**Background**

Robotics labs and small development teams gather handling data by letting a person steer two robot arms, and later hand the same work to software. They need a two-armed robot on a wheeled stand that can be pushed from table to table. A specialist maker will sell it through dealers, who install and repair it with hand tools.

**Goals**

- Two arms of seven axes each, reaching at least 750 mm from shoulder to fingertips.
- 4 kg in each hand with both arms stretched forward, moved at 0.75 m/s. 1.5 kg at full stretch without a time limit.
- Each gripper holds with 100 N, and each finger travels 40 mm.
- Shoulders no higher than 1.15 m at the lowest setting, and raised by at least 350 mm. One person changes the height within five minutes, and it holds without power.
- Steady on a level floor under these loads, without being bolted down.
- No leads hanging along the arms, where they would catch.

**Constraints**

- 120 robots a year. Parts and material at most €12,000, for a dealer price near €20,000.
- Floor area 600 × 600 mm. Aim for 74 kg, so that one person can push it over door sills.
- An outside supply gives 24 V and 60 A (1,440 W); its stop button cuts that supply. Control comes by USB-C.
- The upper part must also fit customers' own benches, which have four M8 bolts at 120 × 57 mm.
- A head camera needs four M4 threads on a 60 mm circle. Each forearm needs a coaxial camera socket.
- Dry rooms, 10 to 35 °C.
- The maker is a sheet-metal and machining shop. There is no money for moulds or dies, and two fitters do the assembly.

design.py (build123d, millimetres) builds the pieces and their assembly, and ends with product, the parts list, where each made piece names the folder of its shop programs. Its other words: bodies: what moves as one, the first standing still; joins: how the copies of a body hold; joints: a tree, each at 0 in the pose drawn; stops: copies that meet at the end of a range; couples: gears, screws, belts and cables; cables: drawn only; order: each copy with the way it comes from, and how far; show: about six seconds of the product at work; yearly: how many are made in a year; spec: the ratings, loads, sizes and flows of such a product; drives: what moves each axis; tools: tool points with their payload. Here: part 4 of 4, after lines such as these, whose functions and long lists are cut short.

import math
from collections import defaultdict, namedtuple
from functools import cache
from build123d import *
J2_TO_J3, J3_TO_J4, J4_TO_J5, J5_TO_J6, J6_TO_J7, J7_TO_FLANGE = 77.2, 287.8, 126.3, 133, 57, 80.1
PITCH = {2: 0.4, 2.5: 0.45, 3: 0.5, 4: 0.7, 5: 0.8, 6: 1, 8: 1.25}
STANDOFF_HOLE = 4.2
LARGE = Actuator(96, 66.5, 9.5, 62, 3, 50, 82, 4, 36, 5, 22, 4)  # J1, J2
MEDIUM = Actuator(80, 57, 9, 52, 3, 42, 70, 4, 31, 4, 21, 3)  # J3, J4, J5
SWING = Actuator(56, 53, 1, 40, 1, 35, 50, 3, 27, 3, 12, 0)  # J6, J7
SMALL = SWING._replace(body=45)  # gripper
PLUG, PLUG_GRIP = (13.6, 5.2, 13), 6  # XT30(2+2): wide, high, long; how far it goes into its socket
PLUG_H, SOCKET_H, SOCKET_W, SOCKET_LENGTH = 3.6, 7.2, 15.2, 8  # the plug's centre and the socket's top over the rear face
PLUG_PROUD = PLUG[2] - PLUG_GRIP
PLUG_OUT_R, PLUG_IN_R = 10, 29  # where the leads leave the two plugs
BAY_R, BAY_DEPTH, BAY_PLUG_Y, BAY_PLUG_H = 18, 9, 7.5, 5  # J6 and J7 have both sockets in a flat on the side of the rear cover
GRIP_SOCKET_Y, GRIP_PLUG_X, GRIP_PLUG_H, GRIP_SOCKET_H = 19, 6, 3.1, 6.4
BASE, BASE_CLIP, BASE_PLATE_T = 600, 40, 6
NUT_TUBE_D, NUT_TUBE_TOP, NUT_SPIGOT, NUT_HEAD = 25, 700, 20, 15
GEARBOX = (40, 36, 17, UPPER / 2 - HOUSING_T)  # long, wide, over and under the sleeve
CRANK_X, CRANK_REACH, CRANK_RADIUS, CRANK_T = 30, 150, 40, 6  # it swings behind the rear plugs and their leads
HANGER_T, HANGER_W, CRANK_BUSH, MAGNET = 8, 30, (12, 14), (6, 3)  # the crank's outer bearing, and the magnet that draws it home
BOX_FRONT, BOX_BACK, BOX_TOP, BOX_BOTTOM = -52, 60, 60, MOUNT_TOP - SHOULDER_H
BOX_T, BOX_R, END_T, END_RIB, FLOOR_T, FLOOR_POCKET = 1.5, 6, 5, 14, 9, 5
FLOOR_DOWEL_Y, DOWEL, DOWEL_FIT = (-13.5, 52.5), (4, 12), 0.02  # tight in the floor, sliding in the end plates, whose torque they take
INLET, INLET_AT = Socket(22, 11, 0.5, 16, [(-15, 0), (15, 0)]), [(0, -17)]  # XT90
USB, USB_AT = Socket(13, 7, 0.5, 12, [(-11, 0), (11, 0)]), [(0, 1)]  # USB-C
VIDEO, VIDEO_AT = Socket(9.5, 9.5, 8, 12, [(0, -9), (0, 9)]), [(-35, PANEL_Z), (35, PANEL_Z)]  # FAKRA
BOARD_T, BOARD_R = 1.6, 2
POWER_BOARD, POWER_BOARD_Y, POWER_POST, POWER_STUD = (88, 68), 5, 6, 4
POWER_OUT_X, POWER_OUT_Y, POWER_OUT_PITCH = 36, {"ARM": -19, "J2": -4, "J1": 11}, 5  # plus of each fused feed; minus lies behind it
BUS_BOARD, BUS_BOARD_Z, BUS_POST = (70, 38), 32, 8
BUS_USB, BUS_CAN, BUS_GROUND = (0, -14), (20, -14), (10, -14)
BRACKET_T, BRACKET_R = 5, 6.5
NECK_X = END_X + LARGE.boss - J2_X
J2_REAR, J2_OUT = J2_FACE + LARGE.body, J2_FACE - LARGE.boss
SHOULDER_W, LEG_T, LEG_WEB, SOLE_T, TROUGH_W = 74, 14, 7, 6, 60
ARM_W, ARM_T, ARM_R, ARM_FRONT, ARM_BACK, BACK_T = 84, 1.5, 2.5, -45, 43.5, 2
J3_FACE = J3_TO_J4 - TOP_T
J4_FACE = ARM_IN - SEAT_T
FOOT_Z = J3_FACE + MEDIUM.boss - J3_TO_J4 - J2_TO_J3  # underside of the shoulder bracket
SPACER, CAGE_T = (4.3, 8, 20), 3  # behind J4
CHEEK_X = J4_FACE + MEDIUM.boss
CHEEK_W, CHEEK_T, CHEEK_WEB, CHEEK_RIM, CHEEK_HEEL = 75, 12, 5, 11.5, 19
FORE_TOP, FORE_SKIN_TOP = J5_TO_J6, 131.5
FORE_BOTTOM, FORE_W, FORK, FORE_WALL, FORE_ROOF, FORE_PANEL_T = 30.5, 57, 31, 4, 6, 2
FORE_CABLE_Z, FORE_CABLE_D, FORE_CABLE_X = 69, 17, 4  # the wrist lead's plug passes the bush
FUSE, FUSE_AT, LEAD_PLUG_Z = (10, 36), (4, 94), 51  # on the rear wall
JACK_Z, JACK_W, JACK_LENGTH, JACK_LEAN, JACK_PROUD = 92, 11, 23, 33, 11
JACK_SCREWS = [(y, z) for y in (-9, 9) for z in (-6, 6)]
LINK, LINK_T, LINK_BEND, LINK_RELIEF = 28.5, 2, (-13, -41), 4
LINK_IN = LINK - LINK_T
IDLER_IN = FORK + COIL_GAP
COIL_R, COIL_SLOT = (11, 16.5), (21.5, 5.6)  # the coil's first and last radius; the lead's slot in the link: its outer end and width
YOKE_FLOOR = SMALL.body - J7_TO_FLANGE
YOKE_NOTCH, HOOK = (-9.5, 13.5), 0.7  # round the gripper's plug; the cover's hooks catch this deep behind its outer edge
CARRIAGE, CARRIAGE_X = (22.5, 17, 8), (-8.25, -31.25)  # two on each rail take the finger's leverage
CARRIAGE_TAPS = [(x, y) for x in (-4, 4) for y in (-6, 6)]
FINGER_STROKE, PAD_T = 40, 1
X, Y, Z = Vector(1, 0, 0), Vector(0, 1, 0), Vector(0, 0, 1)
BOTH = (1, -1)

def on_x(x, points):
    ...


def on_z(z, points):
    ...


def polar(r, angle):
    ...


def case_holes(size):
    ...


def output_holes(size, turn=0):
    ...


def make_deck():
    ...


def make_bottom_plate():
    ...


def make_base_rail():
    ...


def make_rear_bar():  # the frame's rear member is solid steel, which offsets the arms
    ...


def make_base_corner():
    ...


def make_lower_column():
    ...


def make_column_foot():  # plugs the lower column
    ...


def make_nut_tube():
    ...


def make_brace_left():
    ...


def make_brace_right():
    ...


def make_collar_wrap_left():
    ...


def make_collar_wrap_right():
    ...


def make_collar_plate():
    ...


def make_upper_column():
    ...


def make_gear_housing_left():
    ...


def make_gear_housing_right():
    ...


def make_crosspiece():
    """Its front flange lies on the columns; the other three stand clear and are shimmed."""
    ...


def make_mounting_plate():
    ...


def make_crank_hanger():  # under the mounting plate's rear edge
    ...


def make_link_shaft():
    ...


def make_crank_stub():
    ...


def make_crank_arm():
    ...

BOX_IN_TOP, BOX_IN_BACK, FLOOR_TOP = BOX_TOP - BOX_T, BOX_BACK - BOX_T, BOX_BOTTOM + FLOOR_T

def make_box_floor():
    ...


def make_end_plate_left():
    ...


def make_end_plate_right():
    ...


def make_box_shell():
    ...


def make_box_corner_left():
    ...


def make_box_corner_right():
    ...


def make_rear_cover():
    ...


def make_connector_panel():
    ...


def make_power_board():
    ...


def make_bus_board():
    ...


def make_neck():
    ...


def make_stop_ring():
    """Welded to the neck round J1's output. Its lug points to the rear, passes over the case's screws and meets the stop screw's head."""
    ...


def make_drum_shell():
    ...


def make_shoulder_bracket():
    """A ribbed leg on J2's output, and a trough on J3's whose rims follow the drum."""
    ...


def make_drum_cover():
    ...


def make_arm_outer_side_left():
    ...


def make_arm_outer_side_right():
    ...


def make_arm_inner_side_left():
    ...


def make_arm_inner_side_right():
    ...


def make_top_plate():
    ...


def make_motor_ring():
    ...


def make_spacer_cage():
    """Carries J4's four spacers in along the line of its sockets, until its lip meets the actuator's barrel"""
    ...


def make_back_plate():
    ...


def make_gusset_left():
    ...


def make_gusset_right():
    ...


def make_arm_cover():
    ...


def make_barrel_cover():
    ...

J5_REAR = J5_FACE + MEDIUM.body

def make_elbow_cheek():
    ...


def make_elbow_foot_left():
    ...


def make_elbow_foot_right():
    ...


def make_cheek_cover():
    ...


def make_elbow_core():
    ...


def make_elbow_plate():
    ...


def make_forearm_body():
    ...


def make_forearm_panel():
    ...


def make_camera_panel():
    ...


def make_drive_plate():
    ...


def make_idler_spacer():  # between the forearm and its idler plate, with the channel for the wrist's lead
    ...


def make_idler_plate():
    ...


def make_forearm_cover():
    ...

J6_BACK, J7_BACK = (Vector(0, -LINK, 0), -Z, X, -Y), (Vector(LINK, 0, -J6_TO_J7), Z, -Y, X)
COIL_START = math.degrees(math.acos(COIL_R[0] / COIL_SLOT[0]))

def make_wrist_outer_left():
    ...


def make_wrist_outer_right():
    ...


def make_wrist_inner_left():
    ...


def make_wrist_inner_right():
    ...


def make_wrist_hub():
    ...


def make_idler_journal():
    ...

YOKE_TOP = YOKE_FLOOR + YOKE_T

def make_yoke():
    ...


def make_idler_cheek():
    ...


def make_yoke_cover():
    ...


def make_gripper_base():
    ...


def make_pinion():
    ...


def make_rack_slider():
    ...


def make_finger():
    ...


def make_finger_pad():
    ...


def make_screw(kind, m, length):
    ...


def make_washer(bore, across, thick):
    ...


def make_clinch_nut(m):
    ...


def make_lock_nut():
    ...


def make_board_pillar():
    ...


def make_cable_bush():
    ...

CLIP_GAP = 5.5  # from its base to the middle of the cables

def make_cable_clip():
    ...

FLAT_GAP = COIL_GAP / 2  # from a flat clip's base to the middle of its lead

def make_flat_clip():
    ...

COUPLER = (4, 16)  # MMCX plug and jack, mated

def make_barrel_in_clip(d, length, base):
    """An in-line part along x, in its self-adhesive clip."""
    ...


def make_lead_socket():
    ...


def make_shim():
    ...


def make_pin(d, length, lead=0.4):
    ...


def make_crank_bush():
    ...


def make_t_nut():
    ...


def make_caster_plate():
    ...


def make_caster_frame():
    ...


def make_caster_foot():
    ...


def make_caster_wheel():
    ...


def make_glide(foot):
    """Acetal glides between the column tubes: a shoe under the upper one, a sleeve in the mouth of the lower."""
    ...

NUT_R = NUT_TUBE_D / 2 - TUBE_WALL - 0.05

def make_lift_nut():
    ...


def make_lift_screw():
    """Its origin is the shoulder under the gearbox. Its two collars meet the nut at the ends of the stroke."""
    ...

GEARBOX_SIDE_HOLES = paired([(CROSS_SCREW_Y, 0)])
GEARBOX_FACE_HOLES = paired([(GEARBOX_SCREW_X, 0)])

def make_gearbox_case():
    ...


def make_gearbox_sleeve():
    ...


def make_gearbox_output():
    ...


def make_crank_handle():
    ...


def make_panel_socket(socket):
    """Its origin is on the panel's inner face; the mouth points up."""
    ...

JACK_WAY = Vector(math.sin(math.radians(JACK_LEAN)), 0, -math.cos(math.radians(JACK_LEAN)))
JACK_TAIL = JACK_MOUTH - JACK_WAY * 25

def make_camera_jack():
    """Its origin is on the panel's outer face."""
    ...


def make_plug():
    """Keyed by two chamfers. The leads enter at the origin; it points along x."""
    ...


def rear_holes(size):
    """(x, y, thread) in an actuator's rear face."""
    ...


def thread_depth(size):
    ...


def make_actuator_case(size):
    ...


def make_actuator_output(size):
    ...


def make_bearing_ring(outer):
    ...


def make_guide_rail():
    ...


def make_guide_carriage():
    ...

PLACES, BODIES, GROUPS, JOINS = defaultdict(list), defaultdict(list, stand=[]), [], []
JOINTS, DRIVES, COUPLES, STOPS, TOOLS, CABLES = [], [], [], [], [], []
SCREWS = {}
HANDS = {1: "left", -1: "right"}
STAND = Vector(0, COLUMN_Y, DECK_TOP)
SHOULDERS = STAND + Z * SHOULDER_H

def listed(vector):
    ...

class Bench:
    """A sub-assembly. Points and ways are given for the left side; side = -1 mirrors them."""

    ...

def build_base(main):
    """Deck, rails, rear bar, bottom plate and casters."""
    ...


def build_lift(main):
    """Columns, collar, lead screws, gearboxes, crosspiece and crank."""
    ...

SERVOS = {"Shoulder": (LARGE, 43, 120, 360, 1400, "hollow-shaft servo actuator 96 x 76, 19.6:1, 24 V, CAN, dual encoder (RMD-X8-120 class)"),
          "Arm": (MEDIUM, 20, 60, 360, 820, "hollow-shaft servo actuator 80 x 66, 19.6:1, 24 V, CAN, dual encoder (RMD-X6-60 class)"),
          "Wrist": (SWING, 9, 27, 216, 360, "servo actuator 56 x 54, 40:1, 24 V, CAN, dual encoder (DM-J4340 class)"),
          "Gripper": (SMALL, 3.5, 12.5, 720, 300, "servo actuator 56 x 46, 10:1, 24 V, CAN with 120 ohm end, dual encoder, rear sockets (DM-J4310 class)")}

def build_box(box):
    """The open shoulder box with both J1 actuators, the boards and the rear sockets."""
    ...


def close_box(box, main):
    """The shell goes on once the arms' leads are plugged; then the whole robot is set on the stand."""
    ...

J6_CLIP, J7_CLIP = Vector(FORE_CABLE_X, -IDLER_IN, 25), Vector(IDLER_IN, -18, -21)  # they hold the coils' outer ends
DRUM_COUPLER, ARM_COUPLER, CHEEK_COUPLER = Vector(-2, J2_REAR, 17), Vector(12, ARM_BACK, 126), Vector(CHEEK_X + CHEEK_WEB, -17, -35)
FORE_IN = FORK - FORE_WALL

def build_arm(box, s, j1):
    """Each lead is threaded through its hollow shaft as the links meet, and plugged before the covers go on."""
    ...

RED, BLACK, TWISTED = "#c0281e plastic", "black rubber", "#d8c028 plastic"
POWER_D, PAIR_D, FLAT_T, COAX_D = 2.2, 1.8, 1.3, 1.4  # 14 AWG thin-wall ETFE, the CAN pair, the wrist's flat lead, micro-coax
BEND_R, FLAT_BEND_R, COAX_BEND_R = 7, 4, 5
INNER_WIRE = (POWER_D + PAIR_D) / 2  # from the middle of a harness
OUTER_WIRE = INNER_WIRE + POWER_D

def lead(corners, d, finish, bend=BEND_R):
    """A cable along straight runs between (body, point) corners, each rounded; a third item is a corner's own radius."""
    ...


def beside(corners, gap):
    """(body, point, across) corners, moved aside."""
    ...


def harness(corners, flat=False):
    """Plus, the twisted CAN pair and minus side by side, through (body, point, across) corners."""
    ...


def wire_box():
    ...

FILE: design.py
def wire_arm(hand, top, arm, fore, servos):
    j1, j2, j3, j4, j5 = servos
    neck, bracket, upper, elbow, forearm = (f"{hand} {b}" for b in ("neck", "shoulder", "upper arm", "elbow", "forearm"))
    s, box = top.side, Bench("box", "head", SHOULDERS, top.side)
    x, y, slant = s * X, Y, (Y - Z).normalized()
    inlet, outlet = (lambda servo: servo.seats[0][0]), (lambda servo: servo.seats[1][0])
    gap, front, foot = NECK_X + BRACKET_T + 6.6, J2_OUT - LEG_WEB - CLIP_GAP, FOOT_Z + SOLE_T + 4.7
    channel, wall, behind, rear = CHEEK_X + CHEEK_WEB + CLIP_GAP, ARM_BACK - CLIP_GAP, 35, J4_FACE - MEDIUM.body - PLUG_H
    j2_rear, j3_rear, j5_rear, over = J2_REAR + PLUG_H, J3_FACE - MEDIUM.body - PLUG_H, J5_REAR + PLUG_H, J2_REAR + SOCKET_H + 1.5
    # Each stretch from a joint's hollow shaft to the next actuator: (body, point, across)
    to_j2 = [(neck, top.point((gap, 0, 0)), Z), (neck, top.point((gap, j2_rear, 0)), Z), (neck, inlet(j2), Z)]
    past_j2 = [to_j2[0], (neck, top.point((gap, over, 0)), Z), (neck, top.point((0, over, 0)), Z)]
    to_j3 = [(bracket, top.point((0, front, 0)), x), (bracket, top.point((0, front, foot)), x), (bracket, top.point((0, 0, foot)), x), (upper, j3.rear_centre(), x)]
    to_j4 = [(upper, arm.point((0, wall, j3_rear)), x), (upper, arm.point((0, wall, 150)), x), (upper, arm.point((rear, behind, 95)), x), (upper, arm.point((rear, behind, 60)), (x + y * 0.3).normalized()),
             (upper, arm.point((rear, behind, behind)), slant)]
    to_j5 = [(upper, j4.rear_centre(), slant), (elbow, arm.point((channel, 0, 0)), y), (elbow, arm.point((channel, 0, j5_rear)), y)]
    to_j3_plug = [*to_j3, (upper, outlet(j3), x)]

    # Three fused feeds leave the board: one for J1, one for J2, one for the rest of the arm
    board = FLOOR_TOP - FLOOR_POCKET + POWER_POST + BOARD_T
    for k, finish in zip(BOTH, (RED, BLACK)):
        pads = {feed: box.point((POWER_OUT_X, POWER_BOARD_Y + v + POWER_OUT_PITCH * (k < 0), board)) for feed, v in POWER_OUT_Y.items()}
        rise = lambda feed, aside: [("head", p) for p in (pads[feed], pads[feed] + Z * 13, box.point((POWER_OUT_X - aside, 0, -14)), box.point((POWER_OUT_X - aside, 0, aside)))]
        start = inlet(j1) + Z * (INNER_WIRE * k)
        turn = start + Y * (10 + k)
        lead([("head", p) for p in (start, turn, turn + box.way((-9, 0, -20 - k)), pads["J1"] + Z * 12, pads["J1"])], POWER_D, finish)
        lead([*rise("J2", k * INNER_WIRE), *beside(to_j2, k * INNER_WIRE)], POWER_D, finish)
        lead([*rise("ARM", k * OUTER_WIRE), *beside(past_j2, k * OUTER_WIRE), *beside(to_j3_plug, k * INNER_WIRE)], POWER_D, finish)
    pad = box.point((BUS_CAN[0], BOX_BACK - BUS_POST - BOARD_T, BUS_BOARD_Z + BUS_CAN[1]))
    lead([("head", p) for p in (inlet(j1), inlet(j1) + Y * 7, pad - Y * 12, pad)], PAIR_D, TWISTED, 6.5)
    lead(beside([("head", outlet(j1), Z), ("head", j1.rear_centre(), Z), *to_j2], 0), PAIR_D, TWISTED)
    lead(beside([(neck, outlet(j2), Z), (neck, j2.rear_centre(), Z), *to_j3_plug], 0), PAIR_D, TWISTED)
    harness([(upper, inlet(j3), x), *to_j4, (upper, inlet(j4), slant)])
    harness([(upper, outlet(j4), slant), *to_j5, (elbow, inlet(j5), y)])

    # From J5 to the wrist's socket, plus through the fuse
    (fuse_x, fuse_z), back, roof, tail = FUSE_AT, FORE_IN - FUSE[0] / 2 - 1, FORE_TOP - FORE_ROOF - 7, LEAD_PLUG_Z + PLUG[2] + PLUG_GRIP
    down = [(elbow, outlet(j5), y), (elbow, j5.rear_centre(), y), (forearm, fore.point((0, 0, roof)), x)]
    for k, u, end, d, finish in ((1, fuse_x, fuse_z + FUSE[1] / 2, POWER_D, RED), (0, -2.3, tail, PAIR_D, TWISTED), (-1, -4.5, tail, POWER_D, BLACK)):
        lead([*beside(down, k * INNER_WIRE), (forearm, fore.point((u, back, roof))), (forearm, fore.point((u, back, end)))], d, finish)
    lead([(forearm, fore.point((fuse_x, back, z))) for z in (fuse_z - FUSE[1] / 2, tail)], POWER_D, RED)

    # The camera's line runs beside the harness in four lengths, each with a plug at both ends that passes the hollow shafts
    (u, v), high, near, wide = VIDEO_AT[1], COUPLER[0] / 2 + 1, 4.8, SOCKET_W / 2 + 1.7
    shaft = OUTER_WIRE + (POWER_D + COAX_D) / 2 + 0.1
    on = lambda bench, body, *points: [(body, bench.point(p)) for p in points]
    mouth = lambda middle, way: (middle + way * (COUPLER[1] / 2 + 6), middle + way * (COUPLER[1] / 2))
    drum, inside, cheek = DRUM_COUPLER + Y * high, ARM_COUPLER - Y * high, CHEEK_COUPLER + X * high
    jack = Vector(FORE_W / 2, 0, JACK_Z) + JACK_TAIL
    lengths = [[*on(box, "head", (u, BOX_BACK - VIDEO.deep, v), (u, 28, v), (24, 14, shaft), (24, 0, shaft)), *beside(past_j2[:2], shaft), *on(top, neck, (-28, over, shaft), *mouth(drum, -X))],
               [*on(top, neck, *mouth(drum, X)[::-1], (12, over + 5, 12), (0, over + 5, shaft)), *beside(to_j3, near),
                *on(arm, upper, (wide, 10, j3_rear), (wide, wall - 4, j3_rear), (shaft, wall, j3_rear - 14), (shaft, wall, 149), *mouth(inside, Z))],
               [*on(arm, upper, *mouth(inside, -Z)[::-1], (rear, behind - 7, 78)), *beside([to_j4[-1], (upper, j4.rear_centre() + (Y + Z) * 8, slant)], -wide), *beside(to_j5[:2], -near),
                *on(arm, elbow, *mouth(cheek, Z))],
               [*on(arm, elbow, *mouth(cheek, -Z)[::-1], (channel, -7.5, j5_rear), (CHEEK_X - 3, -7.5, j5_rear), (PLUG_IN_R + 3, -wide, j5_rear), (10, -wide, j5_rear), (0, -near, j5_rear)),
                *on(fore, forearm, (0, -near, FORE_TOP - 13), jack - JACK_WAY * 5, jack)]]
    for corners in lengths:
        lead(corners, COAX_D, BLACK, COAX_BEND_R)


def coil(link, rear, far_body):
    """The flat lead from a wrist actuator's plug, round a loop, through the link's slot and twice round the journal, where it stands on edge.
    Its free 180 mm winds up by 190 degrees and unwinds by 120 before it lies tight, bending at 9 mm or more and without twist."""
    origin, along, across, out = rear
    way = lambda u, v, h=0: along * u + across * v + out * h
    corner = lambda p, side, *r, body=link.body: (body, link.point(origin + way(*p)), link.way(way(*side)), *r)
    (first, last), back, deep, level = COIL_R, BAY_R + PLUG_PROUD, -LINK_T - BAY_PLUG_H, 0.2 + 1.5 * FLAT_T
    mouth, start = Vector(COIL_SLOT[0], 0), Vector(*polar(first, COIL_START))
    run, inward = (start - mouth).normalized(), -start.normalized()
    turn = mouth - run * 3.5
    flat = lambda p, h: corner((p.X, p.Y, h), (inward.X, inward.Y))
    corners = [corner((back, -BAY_PLUG_Y, deep), (0, 1)), corner((back + 9, -BAY_PLUG_Y, deep), (1, 1)), corner((back + 9, -18, -5), (1, -1)), corner((turn.X, -18, -3.2), (-1, -1)),
               corner((turn.X, turn.Y, -3.1), (-1, -0.55)), flat(mouth + run * 3.3, -1), flat(start - run * 6, -1), flat(start - run * 0.5, 0.5)]
    steps = 17
    step = (2 * 360 + 90 - COIL_START) / steps
    for k in range(steps):
        r, angle = first + (last - first) * k / (steps - 1), COIL_START + (k + 0.5) * step
        side = (*polar(-0.7, angle), 0.7) if k == 0 else (0, 0, 1)
        corners.append(corner((*polar(r / math.cos(math.radians(step / 2)), angle), level if k else 0.75 * level), side, 0.9 * r, body=link.body if k < steps / 2 else far_body))
    return corners


def wire_wrist(hand, fore):
    forearm, palm = fore.body, f"{hand} hand"
    link, yoke = fore.aside("link", f"{hand} wrist"), fore.aside("yoke", palm, (0, 0, -J6_TO_J7))
    run = lambda bench, *rows: [(bench.body, bench.point(p), bench.way(across)) for p, across in rows]
    under, plug, low, hole = -IDLER_IN + FLAT_GAP, FORE_IN - PLUG_H, LEAD_PLUG_Z - 9, FORE_CABLE_Z - 2
    harness([*coil(link, J6_BACK, forearm),
             *run(fore, ((14.5, under + 1.3, 12), (0.4, -0.85, 0.35)), ((J6_CLIP.X, under, 18.5), (1, 0, 0.5)), ((J6_CLIP.X, under, hole), X), ((0, -14, hole), X),
                  ((0, -14, low), X), ((0, plug, low), X), ((0, plug, LEAD_PLUG_Z), X))], True)
    depth, back, slant = LINK_IN - BAY_PLUG_H, BAY_R + PLUG_PROUD, (X - Y).normalized()
    harness(run(link, ((BAY_PLUG_Y, -depth, -back), X), ((BAY_PLUG_Y, -depth, -back - 6.5), slant), ((16, -16.5, -31), slant), ((19.5, -13.5, -24), slant),
                ((depth, -BAY_PLUG_Y, -24), slant), ((depth, -BAY_PLUG_Y, back - J6_TO_J7), -Y)), True)
    cheek, over, socket = IDLER_IN - FLAT_GAP, YOKE_TOP + 1.2, YOKE_FLOOR + GRIP_PLUG_H
    harness([*coil(link, J7_BACK, palm),
             *run(yoke, ((cheek - 0.8, J7_CLIP.Y, -9), slant), ((cheek, J7_CLIP.Y, -16), -Y), ((cheek, J7_CLIP.Y, over), -Y), ((YOKE_NOTCH[1], -GRIP_SOCKET_Y, over), -Y),
                  ((GRIP_PLUG_X + 2, -GRIP_SOCKET_Y, socket), -Y), ((GRIP_PLUG_X, -GRIP_SOCKET_Y, socket), -Y))], True)


MAIN, ROBOT = Bench("cart", "stand", STAND), Bench("robot", "head", SHOULDERS)
build_base(MAIN)
build_lift(MAIN)
FIRST_JOINTS = build_box(ROBOT)
wire_box()
for robot_side in BOTH:
    build_arm(ROBOT, robot_side, FIRST_JOINTS[robot_side])
close_box(ROBOT, MAIN)


def copies(piece, part):
    return [place * part for place in PLACES[piece]]


def screws(piece):
    return copies(piece, make_screw(*SCREWS[piece]))


if __name__ == "__main__":
    assembly = Compound(children=[
        *copies("Deck", make_deck()),  # Deck
        *copies("Base rail", make_base_rail()),  # Base rail
        *copies("T-nut", make_t_nut()),  # T-nut
        *copies("Rear bar", make_rear_bar()),  # Rear bar
        *copies("Base corner", make_base_corner()),  # Base corner
        *copies("Bottom plate", make_bottom_plate()),  # Bottom plate
        *copies("Caster plate", make_caster_plate()),  # Caster plate
        *copies("Caster frame", make_caster_frame()),  # Caster frame
        *copies("Caster foot", make_caster_foot()),  # Caster foot
        *copies("Caster wheel", make_caster_wheel()),  # Caster wheel
        *copies("Column foot", make_column_foot()),  # Column foot
        *copies("Nut tube", make_nut_tube()),  # Nut tube
        *copies("Lower column", make_lower_column()),  # Lower column
        *copies("Brace left", make_brace_left()),  # Brace left
        *copies("Lock nut", make_lock_nut()),  # Lock nut
        *copies("Brace right", make_brace_right()),  # Brace right
        *copies("Collar plate", make_collar_plate()),  # Collar plate
        *copies("Collar wrap left", make_collar_wrap_left()),  # Collar wrap left
        *copies("Washer M4", make_washer(4.3, 9, 0.8)),  # Washer M4
        *copies("Collar wrap right", make_collar_wrap_right()),  # Collar wrap right
        *copies("Lift nut", make_lift_nut()),  # Lift nut
        *copies("Lift screw", make_lift_screw()),  # Lift screw
        *copies("Upper column", make_upper_column()),  # Upper column
        *copies("Gear housing left", make_gear_housing_left()),  # Gear housing left
        *copies("Glide sleeve", make_glide(foot=False)),  # Glide sleeve
        *copies("Glide shoe", make_glide(foot=True)),  # Glide shoe
        *copies("Gearbox case", make_gearbox_case()),  # Gearbox case
        *copies("Gearbox sleeve", make_gearbox_sleeve()),  # Gearbox sleeve
        *copies("Gearbox output", make_gearbox_output()),  # Gearbox output
        *copies("Gear housing right", make_gear_housing_right()),  # Gear housing right
        *copies("Link shaft", make_link_shaft()),  # Link shaft
        *copies("Crosspiece", make_crosspiece()),  # Crosspiece
        *copies("Mounting plate", make_mounting_plate()),  # Mounting plate
        *copies("Shim", make_shim()),  # Shim
        *copies("Crank hanger", make_crank_hanger()),  # Crank hanger
        *copies("Crank bush", make_crank_bush()),  # Crank bush
        *copies("Crank magnet", make_pin(*MAGNET, 0.15)),  # Crank magnet
        *copies("Crank arm", make_crank_arm()),  # Crank arm
        *copies("Crank stub", make_crank_stub()),  # Crank stub
        *copies("Crank handle", make_crank_handle()),  # Crank handle
        *copies("Box floor", make_box_floor()),  # Box floor
        *copies("Dowel", make_pin(*DOWEL)),  # Dowel
        *copies("Board pillar", make_board_pillar()),  # Board pillar
        *copies("Power board", make_power_board()),  # Power board
        *copies("End plate left", make_end_plate_left()),  # End plate left
        *copies("Shoulder actuator case", make_actuator_case(LARGE)),  # Shoulder actuator case
        *copies("Shoulder actuator output", make_actuator_output(LARGE)),  # Shoulder actuator output
        *copies("Plug", make_plug()),  # Plug
        *copies("End plate right", make_end_plate_right()),  # End plate right
        *copies("Connector panel", make_connector_panel()),  # Connector panel
        *copies("Power inlet", make_panel_socket(INLET)),  # Power inlet
        *copies("USB socket", make_panel_socket(USB)),  # USB socket
        *copies("Video socket", make_panel_socket(VIDEO)),  # Video socket
        *copies("Rear cover", make_rear_cover()),  # Rear cover
        *copies("Clinch nut M4", make_clinch_nut(4)),  # Clinch nut M4
        *copies("Clinch nut M3", make_clinch_nut(3)),  # Clinch nut M3
        *copies("Clinch standoff", make_washer(3, STANDOFF_HOLE, BUS_POST)),  # Clinch standoff
        *copies("Bus board", make_bus_board()),  # Bus board
        *copies("Box shell", make_box_shell()),  # Box shell
        *copies("Box corner left", make_box_corner_left()),  # Box corner left
        *copies("Box corner right", make_box_corner_right()),  # Box corner right
        *copies("Lock washer M8", make_washer(8.1, 12.7, 2)),  # Lock washer M8
        *copies("Neck", make_neck()),  # Neck
        *copies("Stop ring", make_stop_ring()),  # Stop ring
        *copies("Coax coupler", make_barrel_in_clip(*COUPLER, (10, 8))),  # Coax coupler
        *copies("Drum shell", make_drum_shell()),  # Drum shell
        *copies("Arm actuator case", make_actuator_case(MEDIUM)),  # Arm actuator case
        *copies("Arm actuator output", make_actuator_output(MEDIUM)),  # Arm actuator output
        *copies("Top plate", make_top_plate()),  # Top plate
        *copies("Arm outer side left", make_arm_outer_side_left()),  # Arm outer side left
        *copies("Arm inner side left", make_arm_inner_side_left()),  # Arm inner side left
        *copies("Motor ring", make_motor_ring()),  # Motor ring
        *copies("Spacer cage", make_spacer_cage()),  # Spacer cage
        *copies("Elbow spacer", make_washer(*SPACER)),  # Elbow spacer
        *copies("Gusset left", make_gusset_left()),  # Gusset left
        *copies("Gusset right", make_gusset_right()),  # Gusset right
        *copies("Back plate", make_back_plate()),  # Back plate
        *copies("Cable clip", make_cable_clip()),  # Cable clip
        *copies("Arm cover", make_arm_cover()),  # Arm cover
        *copies("Barrel cover", make_barrel_cover()),  # Barrel cover
        *copies("Shoulder bracket", make_shoulder_bracket()),  # Shoulder bracket
        *copies("Drum cover", make_drum_cover()),  # Drum cover
        *copies("Elbow cheek", make_elbow_cheek()),  # Elbow cheek
        *copies("Elbow foot left", make_elbow_foot_left()),  # Elbow foot left
        *copies("Elbow core", make_elbow_core()),  # Elbow core
        *copies("Elbow plate", make_elbow_plate()),  # Elbow plate
        *copies("Cheek cover", make_cheek_cover()),  # Cheek cover
        *copies("Forearm body", make_forearm_body()),  # Forearm body
        *copies("Cable bush", make_cable_bush()),  # Cable bush
        *copies("Wrist fuse", make_barrel_in_clip(*FUSE, (20, 12))),  # Wrist fuse
        *copies("Lead socket", make_lead_socket()),  # Lead socket
        *copies("Camera panel", make_camera_panel()),  # Camera panel
        *copies("Camera jack", make_camera_jack()),  # Camera jack
        *copies("Forearm panel", make_forearm_panel()),  # Forearm panel
        *copies("Wrist outer left", make_wrist_outer_left()),  # Wrist outer left
        *copies("Idler journal", make_idler_journal()),  # Idler journal
        *copies("Flat clip", make_flat_clip()),  # Flat clip
        *copies("Wrist actuator case", make_actuator_case(SWING)),  # Wrist actuator case
        *copies("Wrist actuator output", make_actuator_output(SWING)),  # Wrist actuator output
        *copies("Wrist plug", make_plug()),  # Wrist plug
        *copies("Wrist inner left", make_wrist_inner_left()),  # Wrist inner left
        *copies("Wrist hub", make_wrist_hub()),  # Wrist hub
        *copies("Gripper base", make_gripper_base()),  # Gripper base
        *copies("Gripper actuator case", make_actuator_case(SMALL)),  # Gripper actuator case
        *copies("Gripper actuator output", make_actuator_output(SMALL)),  # Gripper actuator output
        *copies("Pinion", make_pinion()),  # Pinion
        *copies("Guide carriage", make_guide_carriage()),  # Guide carriage
        *copies("Guide rail", make_guide_rail()),  # Guide rail
        *copies("Rack slider", make_rack_slider()),  # Rack slider
        *copies("Finger", make_finger()),  # Finger
        *copies("Finger pad", make_finger_pad()),  # Finger pad
        *copies("Yoke", make_yoke()),  # Yoke
        *copies("Idler cheek", make_idler_cheek()),  # Idler cheek
        *copies("Bearing outer ring", make_bearing_ring(outer=True)),  # Bearing outer ring
        *copies("Bearing inner ring", make_bearing_ring(outer=False)),  # Bearing inner ring
        *copies("Yoke cover", make_yoke_cover()),  # Yoke cover
        *copies("Drive plate", make_drive_plate()),  # Drive plate
        *copies("Idler spacer", make_idler_spacer()),  # Idler spacer
        *copies("Idler plate", make_idler_plate()),  # Idler plate
        *copies("Forearm cover", make_forearm_cover()),  # Forearm cover
        *copies("Arm outer side right", make_arm_outer_side_right()),  # Arm outer side right
        *copies("Arm inner side right", make_arm_inner_side_right()),  # Arm inner side right
        *copies("Elbow foot right", make_elbow_foot_right()),  # Elbow foot right
        *copies("Wrist outer right", make_wrist_outer_right()),  # Wrist outer right
        *copies("Wrist inner right", make_wrist_inner_right()),  # Wrist inner right
        *screws("Button screw M2.5x5"),  # Button screw M2.5x5
        *screws("Button screw M3x5"),  # Button screw M3x5
        *screws("Button screw M3x6"),  # Button screw M3x6
        *screws("Button screw M3x8"),  # Button screw M3x8
        *screws("Button screw M3x10"),  # Button screw M3x10
        *screws("Button screw M3x12"),  # Button screw M3x12
        *screws("Button screw M4x6"),  # Button screw M4x6
        *screws("Button screw M4x8"),  # Button screw M4x8
        *screws("Button screw M4x10"),  # Button screw M4x10
        *screws("Button screw M4x12"),  # Button screw M4x12
        *screws("Button screw M4x30"),  # Button screw M4x30
        *screws("Button screw M5x10"),  # Button screw M5x10
        *screws("Button screw M5x12"),  # Button screw M5x12
        *screws("Button screw M5x14"),  # Button screw M5x14
        *screws("Button screw M8x12"),  # Button screw M8x12
        *screws("Button screw M8x16"),  # Button screw M8x16
        *screws("Button screw M8x20"),  # Button screw M8x20
        *screws("Cap screw M2x6"),  # Cap screw M2x6
        *screws("Cap screw M3x25"),  # Cap screw M3x25
        *screws("Cap screw M6x12"),  # Cap screw M6x12
        *screws("Cap screw M6x16"),  # Cap screw M6x16
        *screws("Cap screw M8x12"),  # Cap screw M8x12
        *screws("Countersunk screw M3x8"),  # Countersunk screw M3x8
        *screws("Countersunk screw M3x10"),  # Countersunk screw M3x10
        *screws("Countersunk screw M3x12"),  # Countersunk screw M3x12
        *screws("Countersunk screw M3x14"),  # Countersunk screw M3x14
        *screws("Countersunk screw M4x8"),  # Countersunk screw M4x8
        *screws("Countersunk screw M4x10"),  # Countersunk screw M4x10
        *screws("Countersunk screw M4x12"),  # Countersunk screw M4x12
        *screws("Forming screw 3x8"),  # Forming screw 3x8
        *screws("Forming screw 3x12"),  # Forming screw 3x12
        *screws("Stop screw M4x12"),  # Stop screw M4x12
        *screws("Stop screw M6x16"),  # Stop screw M6x16
    ])

STEEL, STRONG, SHEET, ALLOY, BENT, NYLON, FILAMENT = "mild steel S235", "structural steel S355", "steel DC01", "aluminium 6061-T6", "aluminium 5052-H32", "PA12", "ASA"
POWDER, DYED, ANODISED = "#222323 paint", "#242525 plastic", "#222323 anodised aluminium"

MADE = {STEEL: ["Deck", "Bottom plate", "Column foot", "Nut tube", "Lower column", "Brace left", "Brace right", "Collar plate", "Collar wrap left", "Collar wrap right", "Upper column",
                "Gear housing left", "Gear housing right", "Crosspiece", "Mounting plate", "Crank hanger", "Crank arm", "Crank stub", "Rear bar"],
        STRONG: ["Neck", "Stop ring", "Top plate", *[f"{part} {hand}" for part in ("Arm outer side", "Arm inner side", "Elbow foot", "Wrist outer", "Wrist inner") for hand in HANDS.values()]],
        SHEET: ["Box shell", "Rear cover", "Connector panel"],
        ALLOY: ["End plate left", "End plate right", "Shoulder bracket", "Motor ring", "Elbow cheek", "Forearm body", "Drive plate", "Idler spacer", "Idler plate",
                "Idler cheek", "Wrist hub", "Gripper base"],
        BENT: ["Yoke", "Back plate", "Elbow plate", "Forearm panel", "Camera panel"],
        FILAMENT: ["Base corner", "Drum shell", "Drum cover", "Arm cover", "Barrel cover", "Cheek cover", "Elbow core", "Forearm cover"],
        NYLON: ["Box corner left", "Box corner right", "Gusset left", "Gusset right", "Spacer cage", "Yoke cover", "Finger"],
        "aluminium 6063-T6": ["Base rail"], "aluminium 7075-T6": ["Box floor", "Rack slider"], "steel C45": ["Pinion"], "alloy steel 42CrMo4": ["Link shaft"],
        "stainless steel 303": ["Idler journal"],
        "rubber": ["Finger pad"], "FR4": ["Power board", "Bus board"]}
FINISHES = {NYLON: DYED, FILAMENT: DYED, "rubber": "black rubber", "FR4": "green plastic", "steel C45": "blackened steel", "stainless steel 303": "stainless steel"}
STANDARDS = {"Button": "ISO7380", "Cap": "ISO4762", "Countersunk": "ISO10642"}


def thread(m, start, way, length, male=False, pitch=None):
    return {"male": male, "d": m, "pitch": pitch or PITCH[m], "from": listed(start), "to": listed(Vector(start) + way * length)}


def threads(m, mouths, way, length):
    return [thread(m, p, way, length) for p in mouths]


def bought(name, finish, material, grams, tapped=None):
    return {"bought": name, "finish": finish, "material": material, "grams": grams, **({"threads": tapped} if tapped else {})}


def screw_piece(kind, m, length):
    if kind == "Forming":
        return bought(f"thread-forming button head screw for plastics {m} x {length}", "blackened steel", "steel", 0.6, [thread(m, (0, 0, 0), -Z, length, True, -1.3)])
    if kind == "Stop":
        return bought(f"low head socket screw DIN 7984 M{m} x {length}, 10.9", "blackened steel", "steel", {4: 1.7, 6: 5}[m], [thread(m, (0, 0, 0), -Z, length, True)])
    return {"bought": f"{STANDARDS[kind]} M{m}x{length}", "finish": "blackened steel"}


def servo_pieces(kind, size, grams, name):
    depth = thread_depth(size)
    case = threads(size.case_m, on_z(0, case_holes(size)), -Z, depth) + [thread(m, (x, y, -size.body), Z, depth) for x, y, m in rear_holes(size)]
    return {f"{kind} actuator case": bought(name, "#2a2b2c paint", "aluminium", round(0.85 * grams), case),
            f"{kind} actuator output": bought(name, "blackened steel", "steel", round(0.15 * grams), threads(size.out_m, on_z(size.boss, output_holes(size)), -Z, depth))}


def socket_piece(name, socket, finish, grams):
    return bought(f"{name}, with brass inserts", finish, "PA6", grams, threads(2.5, on_z(0, socket.screws), -Z, 4))


CASTER = "ratchet levelling caster, plate 73 x 73, 250 kg"
LEAD_SCREW = "lead screw Tr14x3 with bronze nut and two stop collars, self-locking"
BEVEL = "bevel gearbox 1:1 for crank columns, 6 mm hexagon sleeve, with thrust bearing"
GUIDE = "miniature ball guide MGN7C, rail 85, two carriages"
IDLER_BEARING = "flanged ball bearing F6702-2RS, 15 x 21 x 4"
XT30 = "XT30(2+2) keyed plug, 2 power poles 24 V 20 A (30 A peak) and CAN pair"
TEAL = "#1fa79a plastic"
PIECES = {name: {"folder": name.lower().replace(" ", "_"), "material": material, "finish": FINISHES.get(material, POWDER)} for material, names in MADE.items() for name in names}
PIECES["Link shaft"]["finish"], PIECES["Wrist hub"]["finish"], PIECES["Rack slider"]["finish"] = "zinc steel", ANODISED, ANODISED
PIECES.update({name: screw_piece(*size) for name, size in SCREWS.items()})
for servo_kind, (servo_size, *_, servo_grams, servo_name) in SERVOS.items():
    PIECES.update(servo_pieces(servo_kind, servo_size, servo_grams, servo_name))
PIECES.update({
    "T-nut": bought("T-slot nut M8 for 8 mm slots", "zinc steel", "steel", 11, [thread(8, (0, 0, -1.5), -Z, 7.8)]),
    "Washer M4": {"bought": "ISO7089 M4", "finish": "blackened steel"},
    "Lock nut": {"bought": "ISO7040 M8"},
    "Lock washer M8": bought("spring lock washer DIN 7980, 8", "blackened steel", "spring steel", 1.1),
    "Clinch nut M3": {"bought": "CLINCH M3"},
    "Clinch nut M4": {"bought": "CLINCH M4"},
    "Clinch standoff": {"bought": f"STANDOFF M3x{BUS_POST}"},
    "Board pillar": bought(f"hexagon standoff M3 x {POWER_POST}, male-female", "brass", "brass", 1.3,
                           [thread(3, (0, 0, 0), -Z, POWER_STUD, True), thread(3, (0, 0, POWER_POST), -Z, POWER_POST - 1)]),
    "Dowel": {"bought": f"ISO2338 {DOWEL[0]}x{DOWEL[1]}"},
    "Shim": bought("slotted laminated shim for M4 and M5, peeled to the gap", "stainless steel", "stainless steel", 0.5),
    "Crank magnet": {"bought": f"MAGNET {MAGNET[0]}x{MAGNET[1]}"},
    "Crank bush": bought("flanged plain bush 12 x 14 x 9 with ribs", "black plastic", "acetal", 0.7),
    "Elbow spacer": bought("round spacer 8 x 4.3 x 20", "aluminium", "aluminium", 2),
    "Caster plate": bought(CASTER, "zinc steel", "steel", 250),
    "Caster frame": bought(CASTER, "#34383f paint", "aluminium", 230, [thread(12, (0, 0, -33), Z, 14, pitch=1.75)]),
    "Caster foot": bought(CASTER, "#2c2f35 plastic", "steel", 110, [thread(12, (0, 0, -21), -Z, 14, True, 1.75)]),
    "Caster wheel": bought(CASTER, "black plastic", "PA6", 35),
    "Glide shoe": bought("graded telescopic tube glide with barbed ribs, shoe for 45 in 50 x 1.5 square tube", "black plastic", "acetal", 8),
    "Glide sleeve": bought("graded telescopic tube glide with barbed ribs, sleeve for 45 in 50 x 1.5 square tube", DYED, "acetal", 5),
    "Lift nut": bought(LEAD_SCREW, "brass", "bronze", 115, [thread(3, (0, s * NUT_R, -NUT_SPIGOT / 2), -s * Y, 3.4) for s in BOTH]),
    "Lift screw": bought(LEAD_SCREW, "steel", "steel", 535),
    "Gearbox case": bought(BEVEL, "zinc steel", "zinc", 150, threads(5, on_z(-GEARBOX[3], GEARBOX_FACE_HOLES), Z, 5.4)
                           + [thread(5, p, -s * X, 6.3) for s in BOTH for p in on_x(s * GEARBOX[0] / 2, GEARBOX_SIDE_HOLES)]),
    "Gearbox sleeve": bought(BEVEL, "steel", "steel", 36),
    "Gearbox output": bought(BEVEL, "steel", "steel", 18),
    "Crank handle": bought("revolving handle DIN 98, 20 mm, M6 stud", "black plastic", "PA6", 35, [thread(6, (0, 0, 0), -Z, CRANK_T, True)]),
    "Power inlet": socket_piece("XT90E-M panel plug, 2 poles, 24 V 90 A", INLET, "#e0b018 plastic", 16),
    "USB socket": socket_piece("USB-C panel socket with lead and 5.1 k pull-downs, 5 V", USB, "black plastic", 6),
    "Video socket": socket_piece("FAKRA Z panel plug with MMCX tail, 50 ohm", VIDEO, TEAL, 6),
    "Camera jack": bought("FAKRA Z panel plug with MMCX tail, slanted, 50 ohm, with brass inserts", TEAL, "PA6", 6, threads(2.5, on_x(-FORE_PANEL_T, JACK_SCREWS), -X, 3)),
    "Coax coupler": bought("MMCX plug and jack, 50 ohm, in a self-adhesive clip", "brass", "brass", 1.5),
    "Plug": bought(XT30, "#e0b018 plastic", "PA6", 2),
    "Wrist plug": bought(XT30, "white plastic", "PA6", 2),
    "Lead socket": bought("XT30(2+2) cable socket, 24 V 20 A, on a self-adhesive pad", "#e0b018 plastic", "PA6", 2),
    "Wrist fuse": bought("in-line fuse holder with fuse 5 x 20, T 10 A 32 V, in a self-adhesive clip", "black plastic", "PA6", 5),
    "Bearing outer ring": bought(IDLER_BEARING, "steel", "steel", 2.2),
    "Bearing inner ring": bought(IDLER_BEARING, "steel", "steel", 1.5),
    "Flat clip": bought("self-adhesive clamp for flat cable to 4 mm", "black plastic", "PA6", 0.2),
    "Cable bush": bought("nylon cable bush with flange, for a 17 mm hole", "black plastic", "PA6", 0.4),
    "Cable clip": bought("self-adhesive cable tie mount with tie", "black plastic", "PA6", 0.9),
    "Guide rail": bought(GUIDE, "steel", "steel", 19),
    "Guide carriage": bought(GUIDE, "steel", "steel", 10, threads(2, on_z(-CARRIAGE[2], CARRIAGE_TAPS), Z, 2.8)),
})


def both_arms(**angles):
    return {f"{hand} {name}": angle for name, angle in angles.items() for hand in HANDS.values()}


product = {
    "name": "Dual-arm robot on the Ox cart",
    "yearly": 120,
    "pieces": PIECES,
    "bodies": BODIES,
    "joins": JOINS,
    "joints": JOINTS,
    "stops": STOPS,
    "couples": COUPLES,
    # The controller limits every range. J1, J3 and J5 also meet a stop 3 degrees past each end, which saves their leads and gives their zeros.
    # At full stretch with 4 kg, J1 to J6 work at up to 1.4 times their rated torque and half their peak; the controller limits that time by the windings'
    # temperature. Without a time limit an arm holds 4 kg to 0.6 m from the shoulder, with the forearm 45 degrees off level, and 2 kg at full stretch.
    # The robot works only with the cart on its levelling feet; the cart is rolled with the lift down and the arms hanging.
    # With both arms straight ahead and 4 kg in each, 81 N m are left at rest before the rear feet lift, and with both straight back about 88 before the front feet lift;
    # in both poses the controller keeps to 60 deg/s and 100 deg/s2.
    # Both together take 36 N m at most, with the lift up and J1 at 105 degrees: the reserve is over twice that.
    "drives": DRIVES,
    "tools": TOOLS,
    # 24 V, 60 A peak: outside supply (its stop button cuts this rail) > Power inlet > 10 AWG silicone leads > Power board J1.
    # Three 24 V feeds an arm, each with a 30 A fuse, an XT30 and 14 AWG ETFE; left F1 to F3 and J5 to J7 on the board, right F4 to F6 and J8 to J10:
    #   J1 alone and J2 alone: 15 A at rated torque and full speed, 22 A at peak torque from rest;
    #   J3 > J4 > J5 > Wrist fuse: 20 A with the rated load at full speed.
    # Wrist fuse, 10 A > Lead socket > flat high-flex lead, 2 x 20 AWG and CAN > J6 > J7 > gripper: 7 A at rated torque and full speed.
    # Peak torque is for low speed: the controller holds each feed to 20 A (30 A for a second) and all six together to the supply's 60 A.
    # Those limits are the XT30s' own ratings, and 67 % and 100 % of the fuse, which opens only from 135 %: the controller guards the plugs against
    # overload, and the fuse guards the 14 AWG lead against a short, for which the supply gives twice the fuse's rating.
    # Current that the arms return goes to the capacitors and to the outside supply's brake resistor.
    # 5 V, 0.2 A: USB socket > Bus board J1; its regulator makes 3.3 V, 0.1 A for the controller, its oscillator and both transceivers.
    # CAN, 1 Mbit/s: Bus board J2 (left) and J3 (right) > twisted pair beside the power leads > all eight actuators; 120 ohm on the board and in the gripper's.
    # Common ground: Power board J4 > Bus board J4.
    # Each motor's driver and both its encoders are inside its actuator; there are no brakes and no fans.
    # Wrist cameras: Video socket > 50 ohm micro-coax for hinges, through J1 to J5, parted at three Coax couplers an arm > Camera jack.
    # Leads are laid untwisted at the middle of each range, and lie loose between the clips.
    "cables": CABLES,
    "order": GROUPS + MAIN.steps,
    "show": [{"move": {"lift": 6, **both_arms(J1=-15, J2=15, J4=100, J7=-20, grip=250)}, "seconds": 1.6},
             {"move": {"lift": 12, **both_arms(J1=40, J2=25, J3=-20, J4=55, J5=60, J6=20, J7=0)}, "seconds": 1.3},
             {"move": both_arms(grip=70), "seconds": 0.5},
             {"move": both_arms(J1=65, J2=50, J3=25, J4=80, J5=-45, J6=-35, J7=40), "seconds": 1.3},
             {"move": both_arms(J1=25, J2=10, J3=0, J4=70, J5=0, J6=0, J7=-30), "seconds": 1.1},
             {"move": both_arms(grip=250), "seconds": 0.5}],
    "spec": {"size": [BASE, BASE, None], "grams": 74000, "volts": 24, "watts": 1440,
             "work": [{"drive": f"{hand} grip", "by": "motor", "out": f"{hand} front finger", "travel": FINGER_STROKE, "newtons": 100, "rated": 3500} for hand in HANDS.values()]},
}
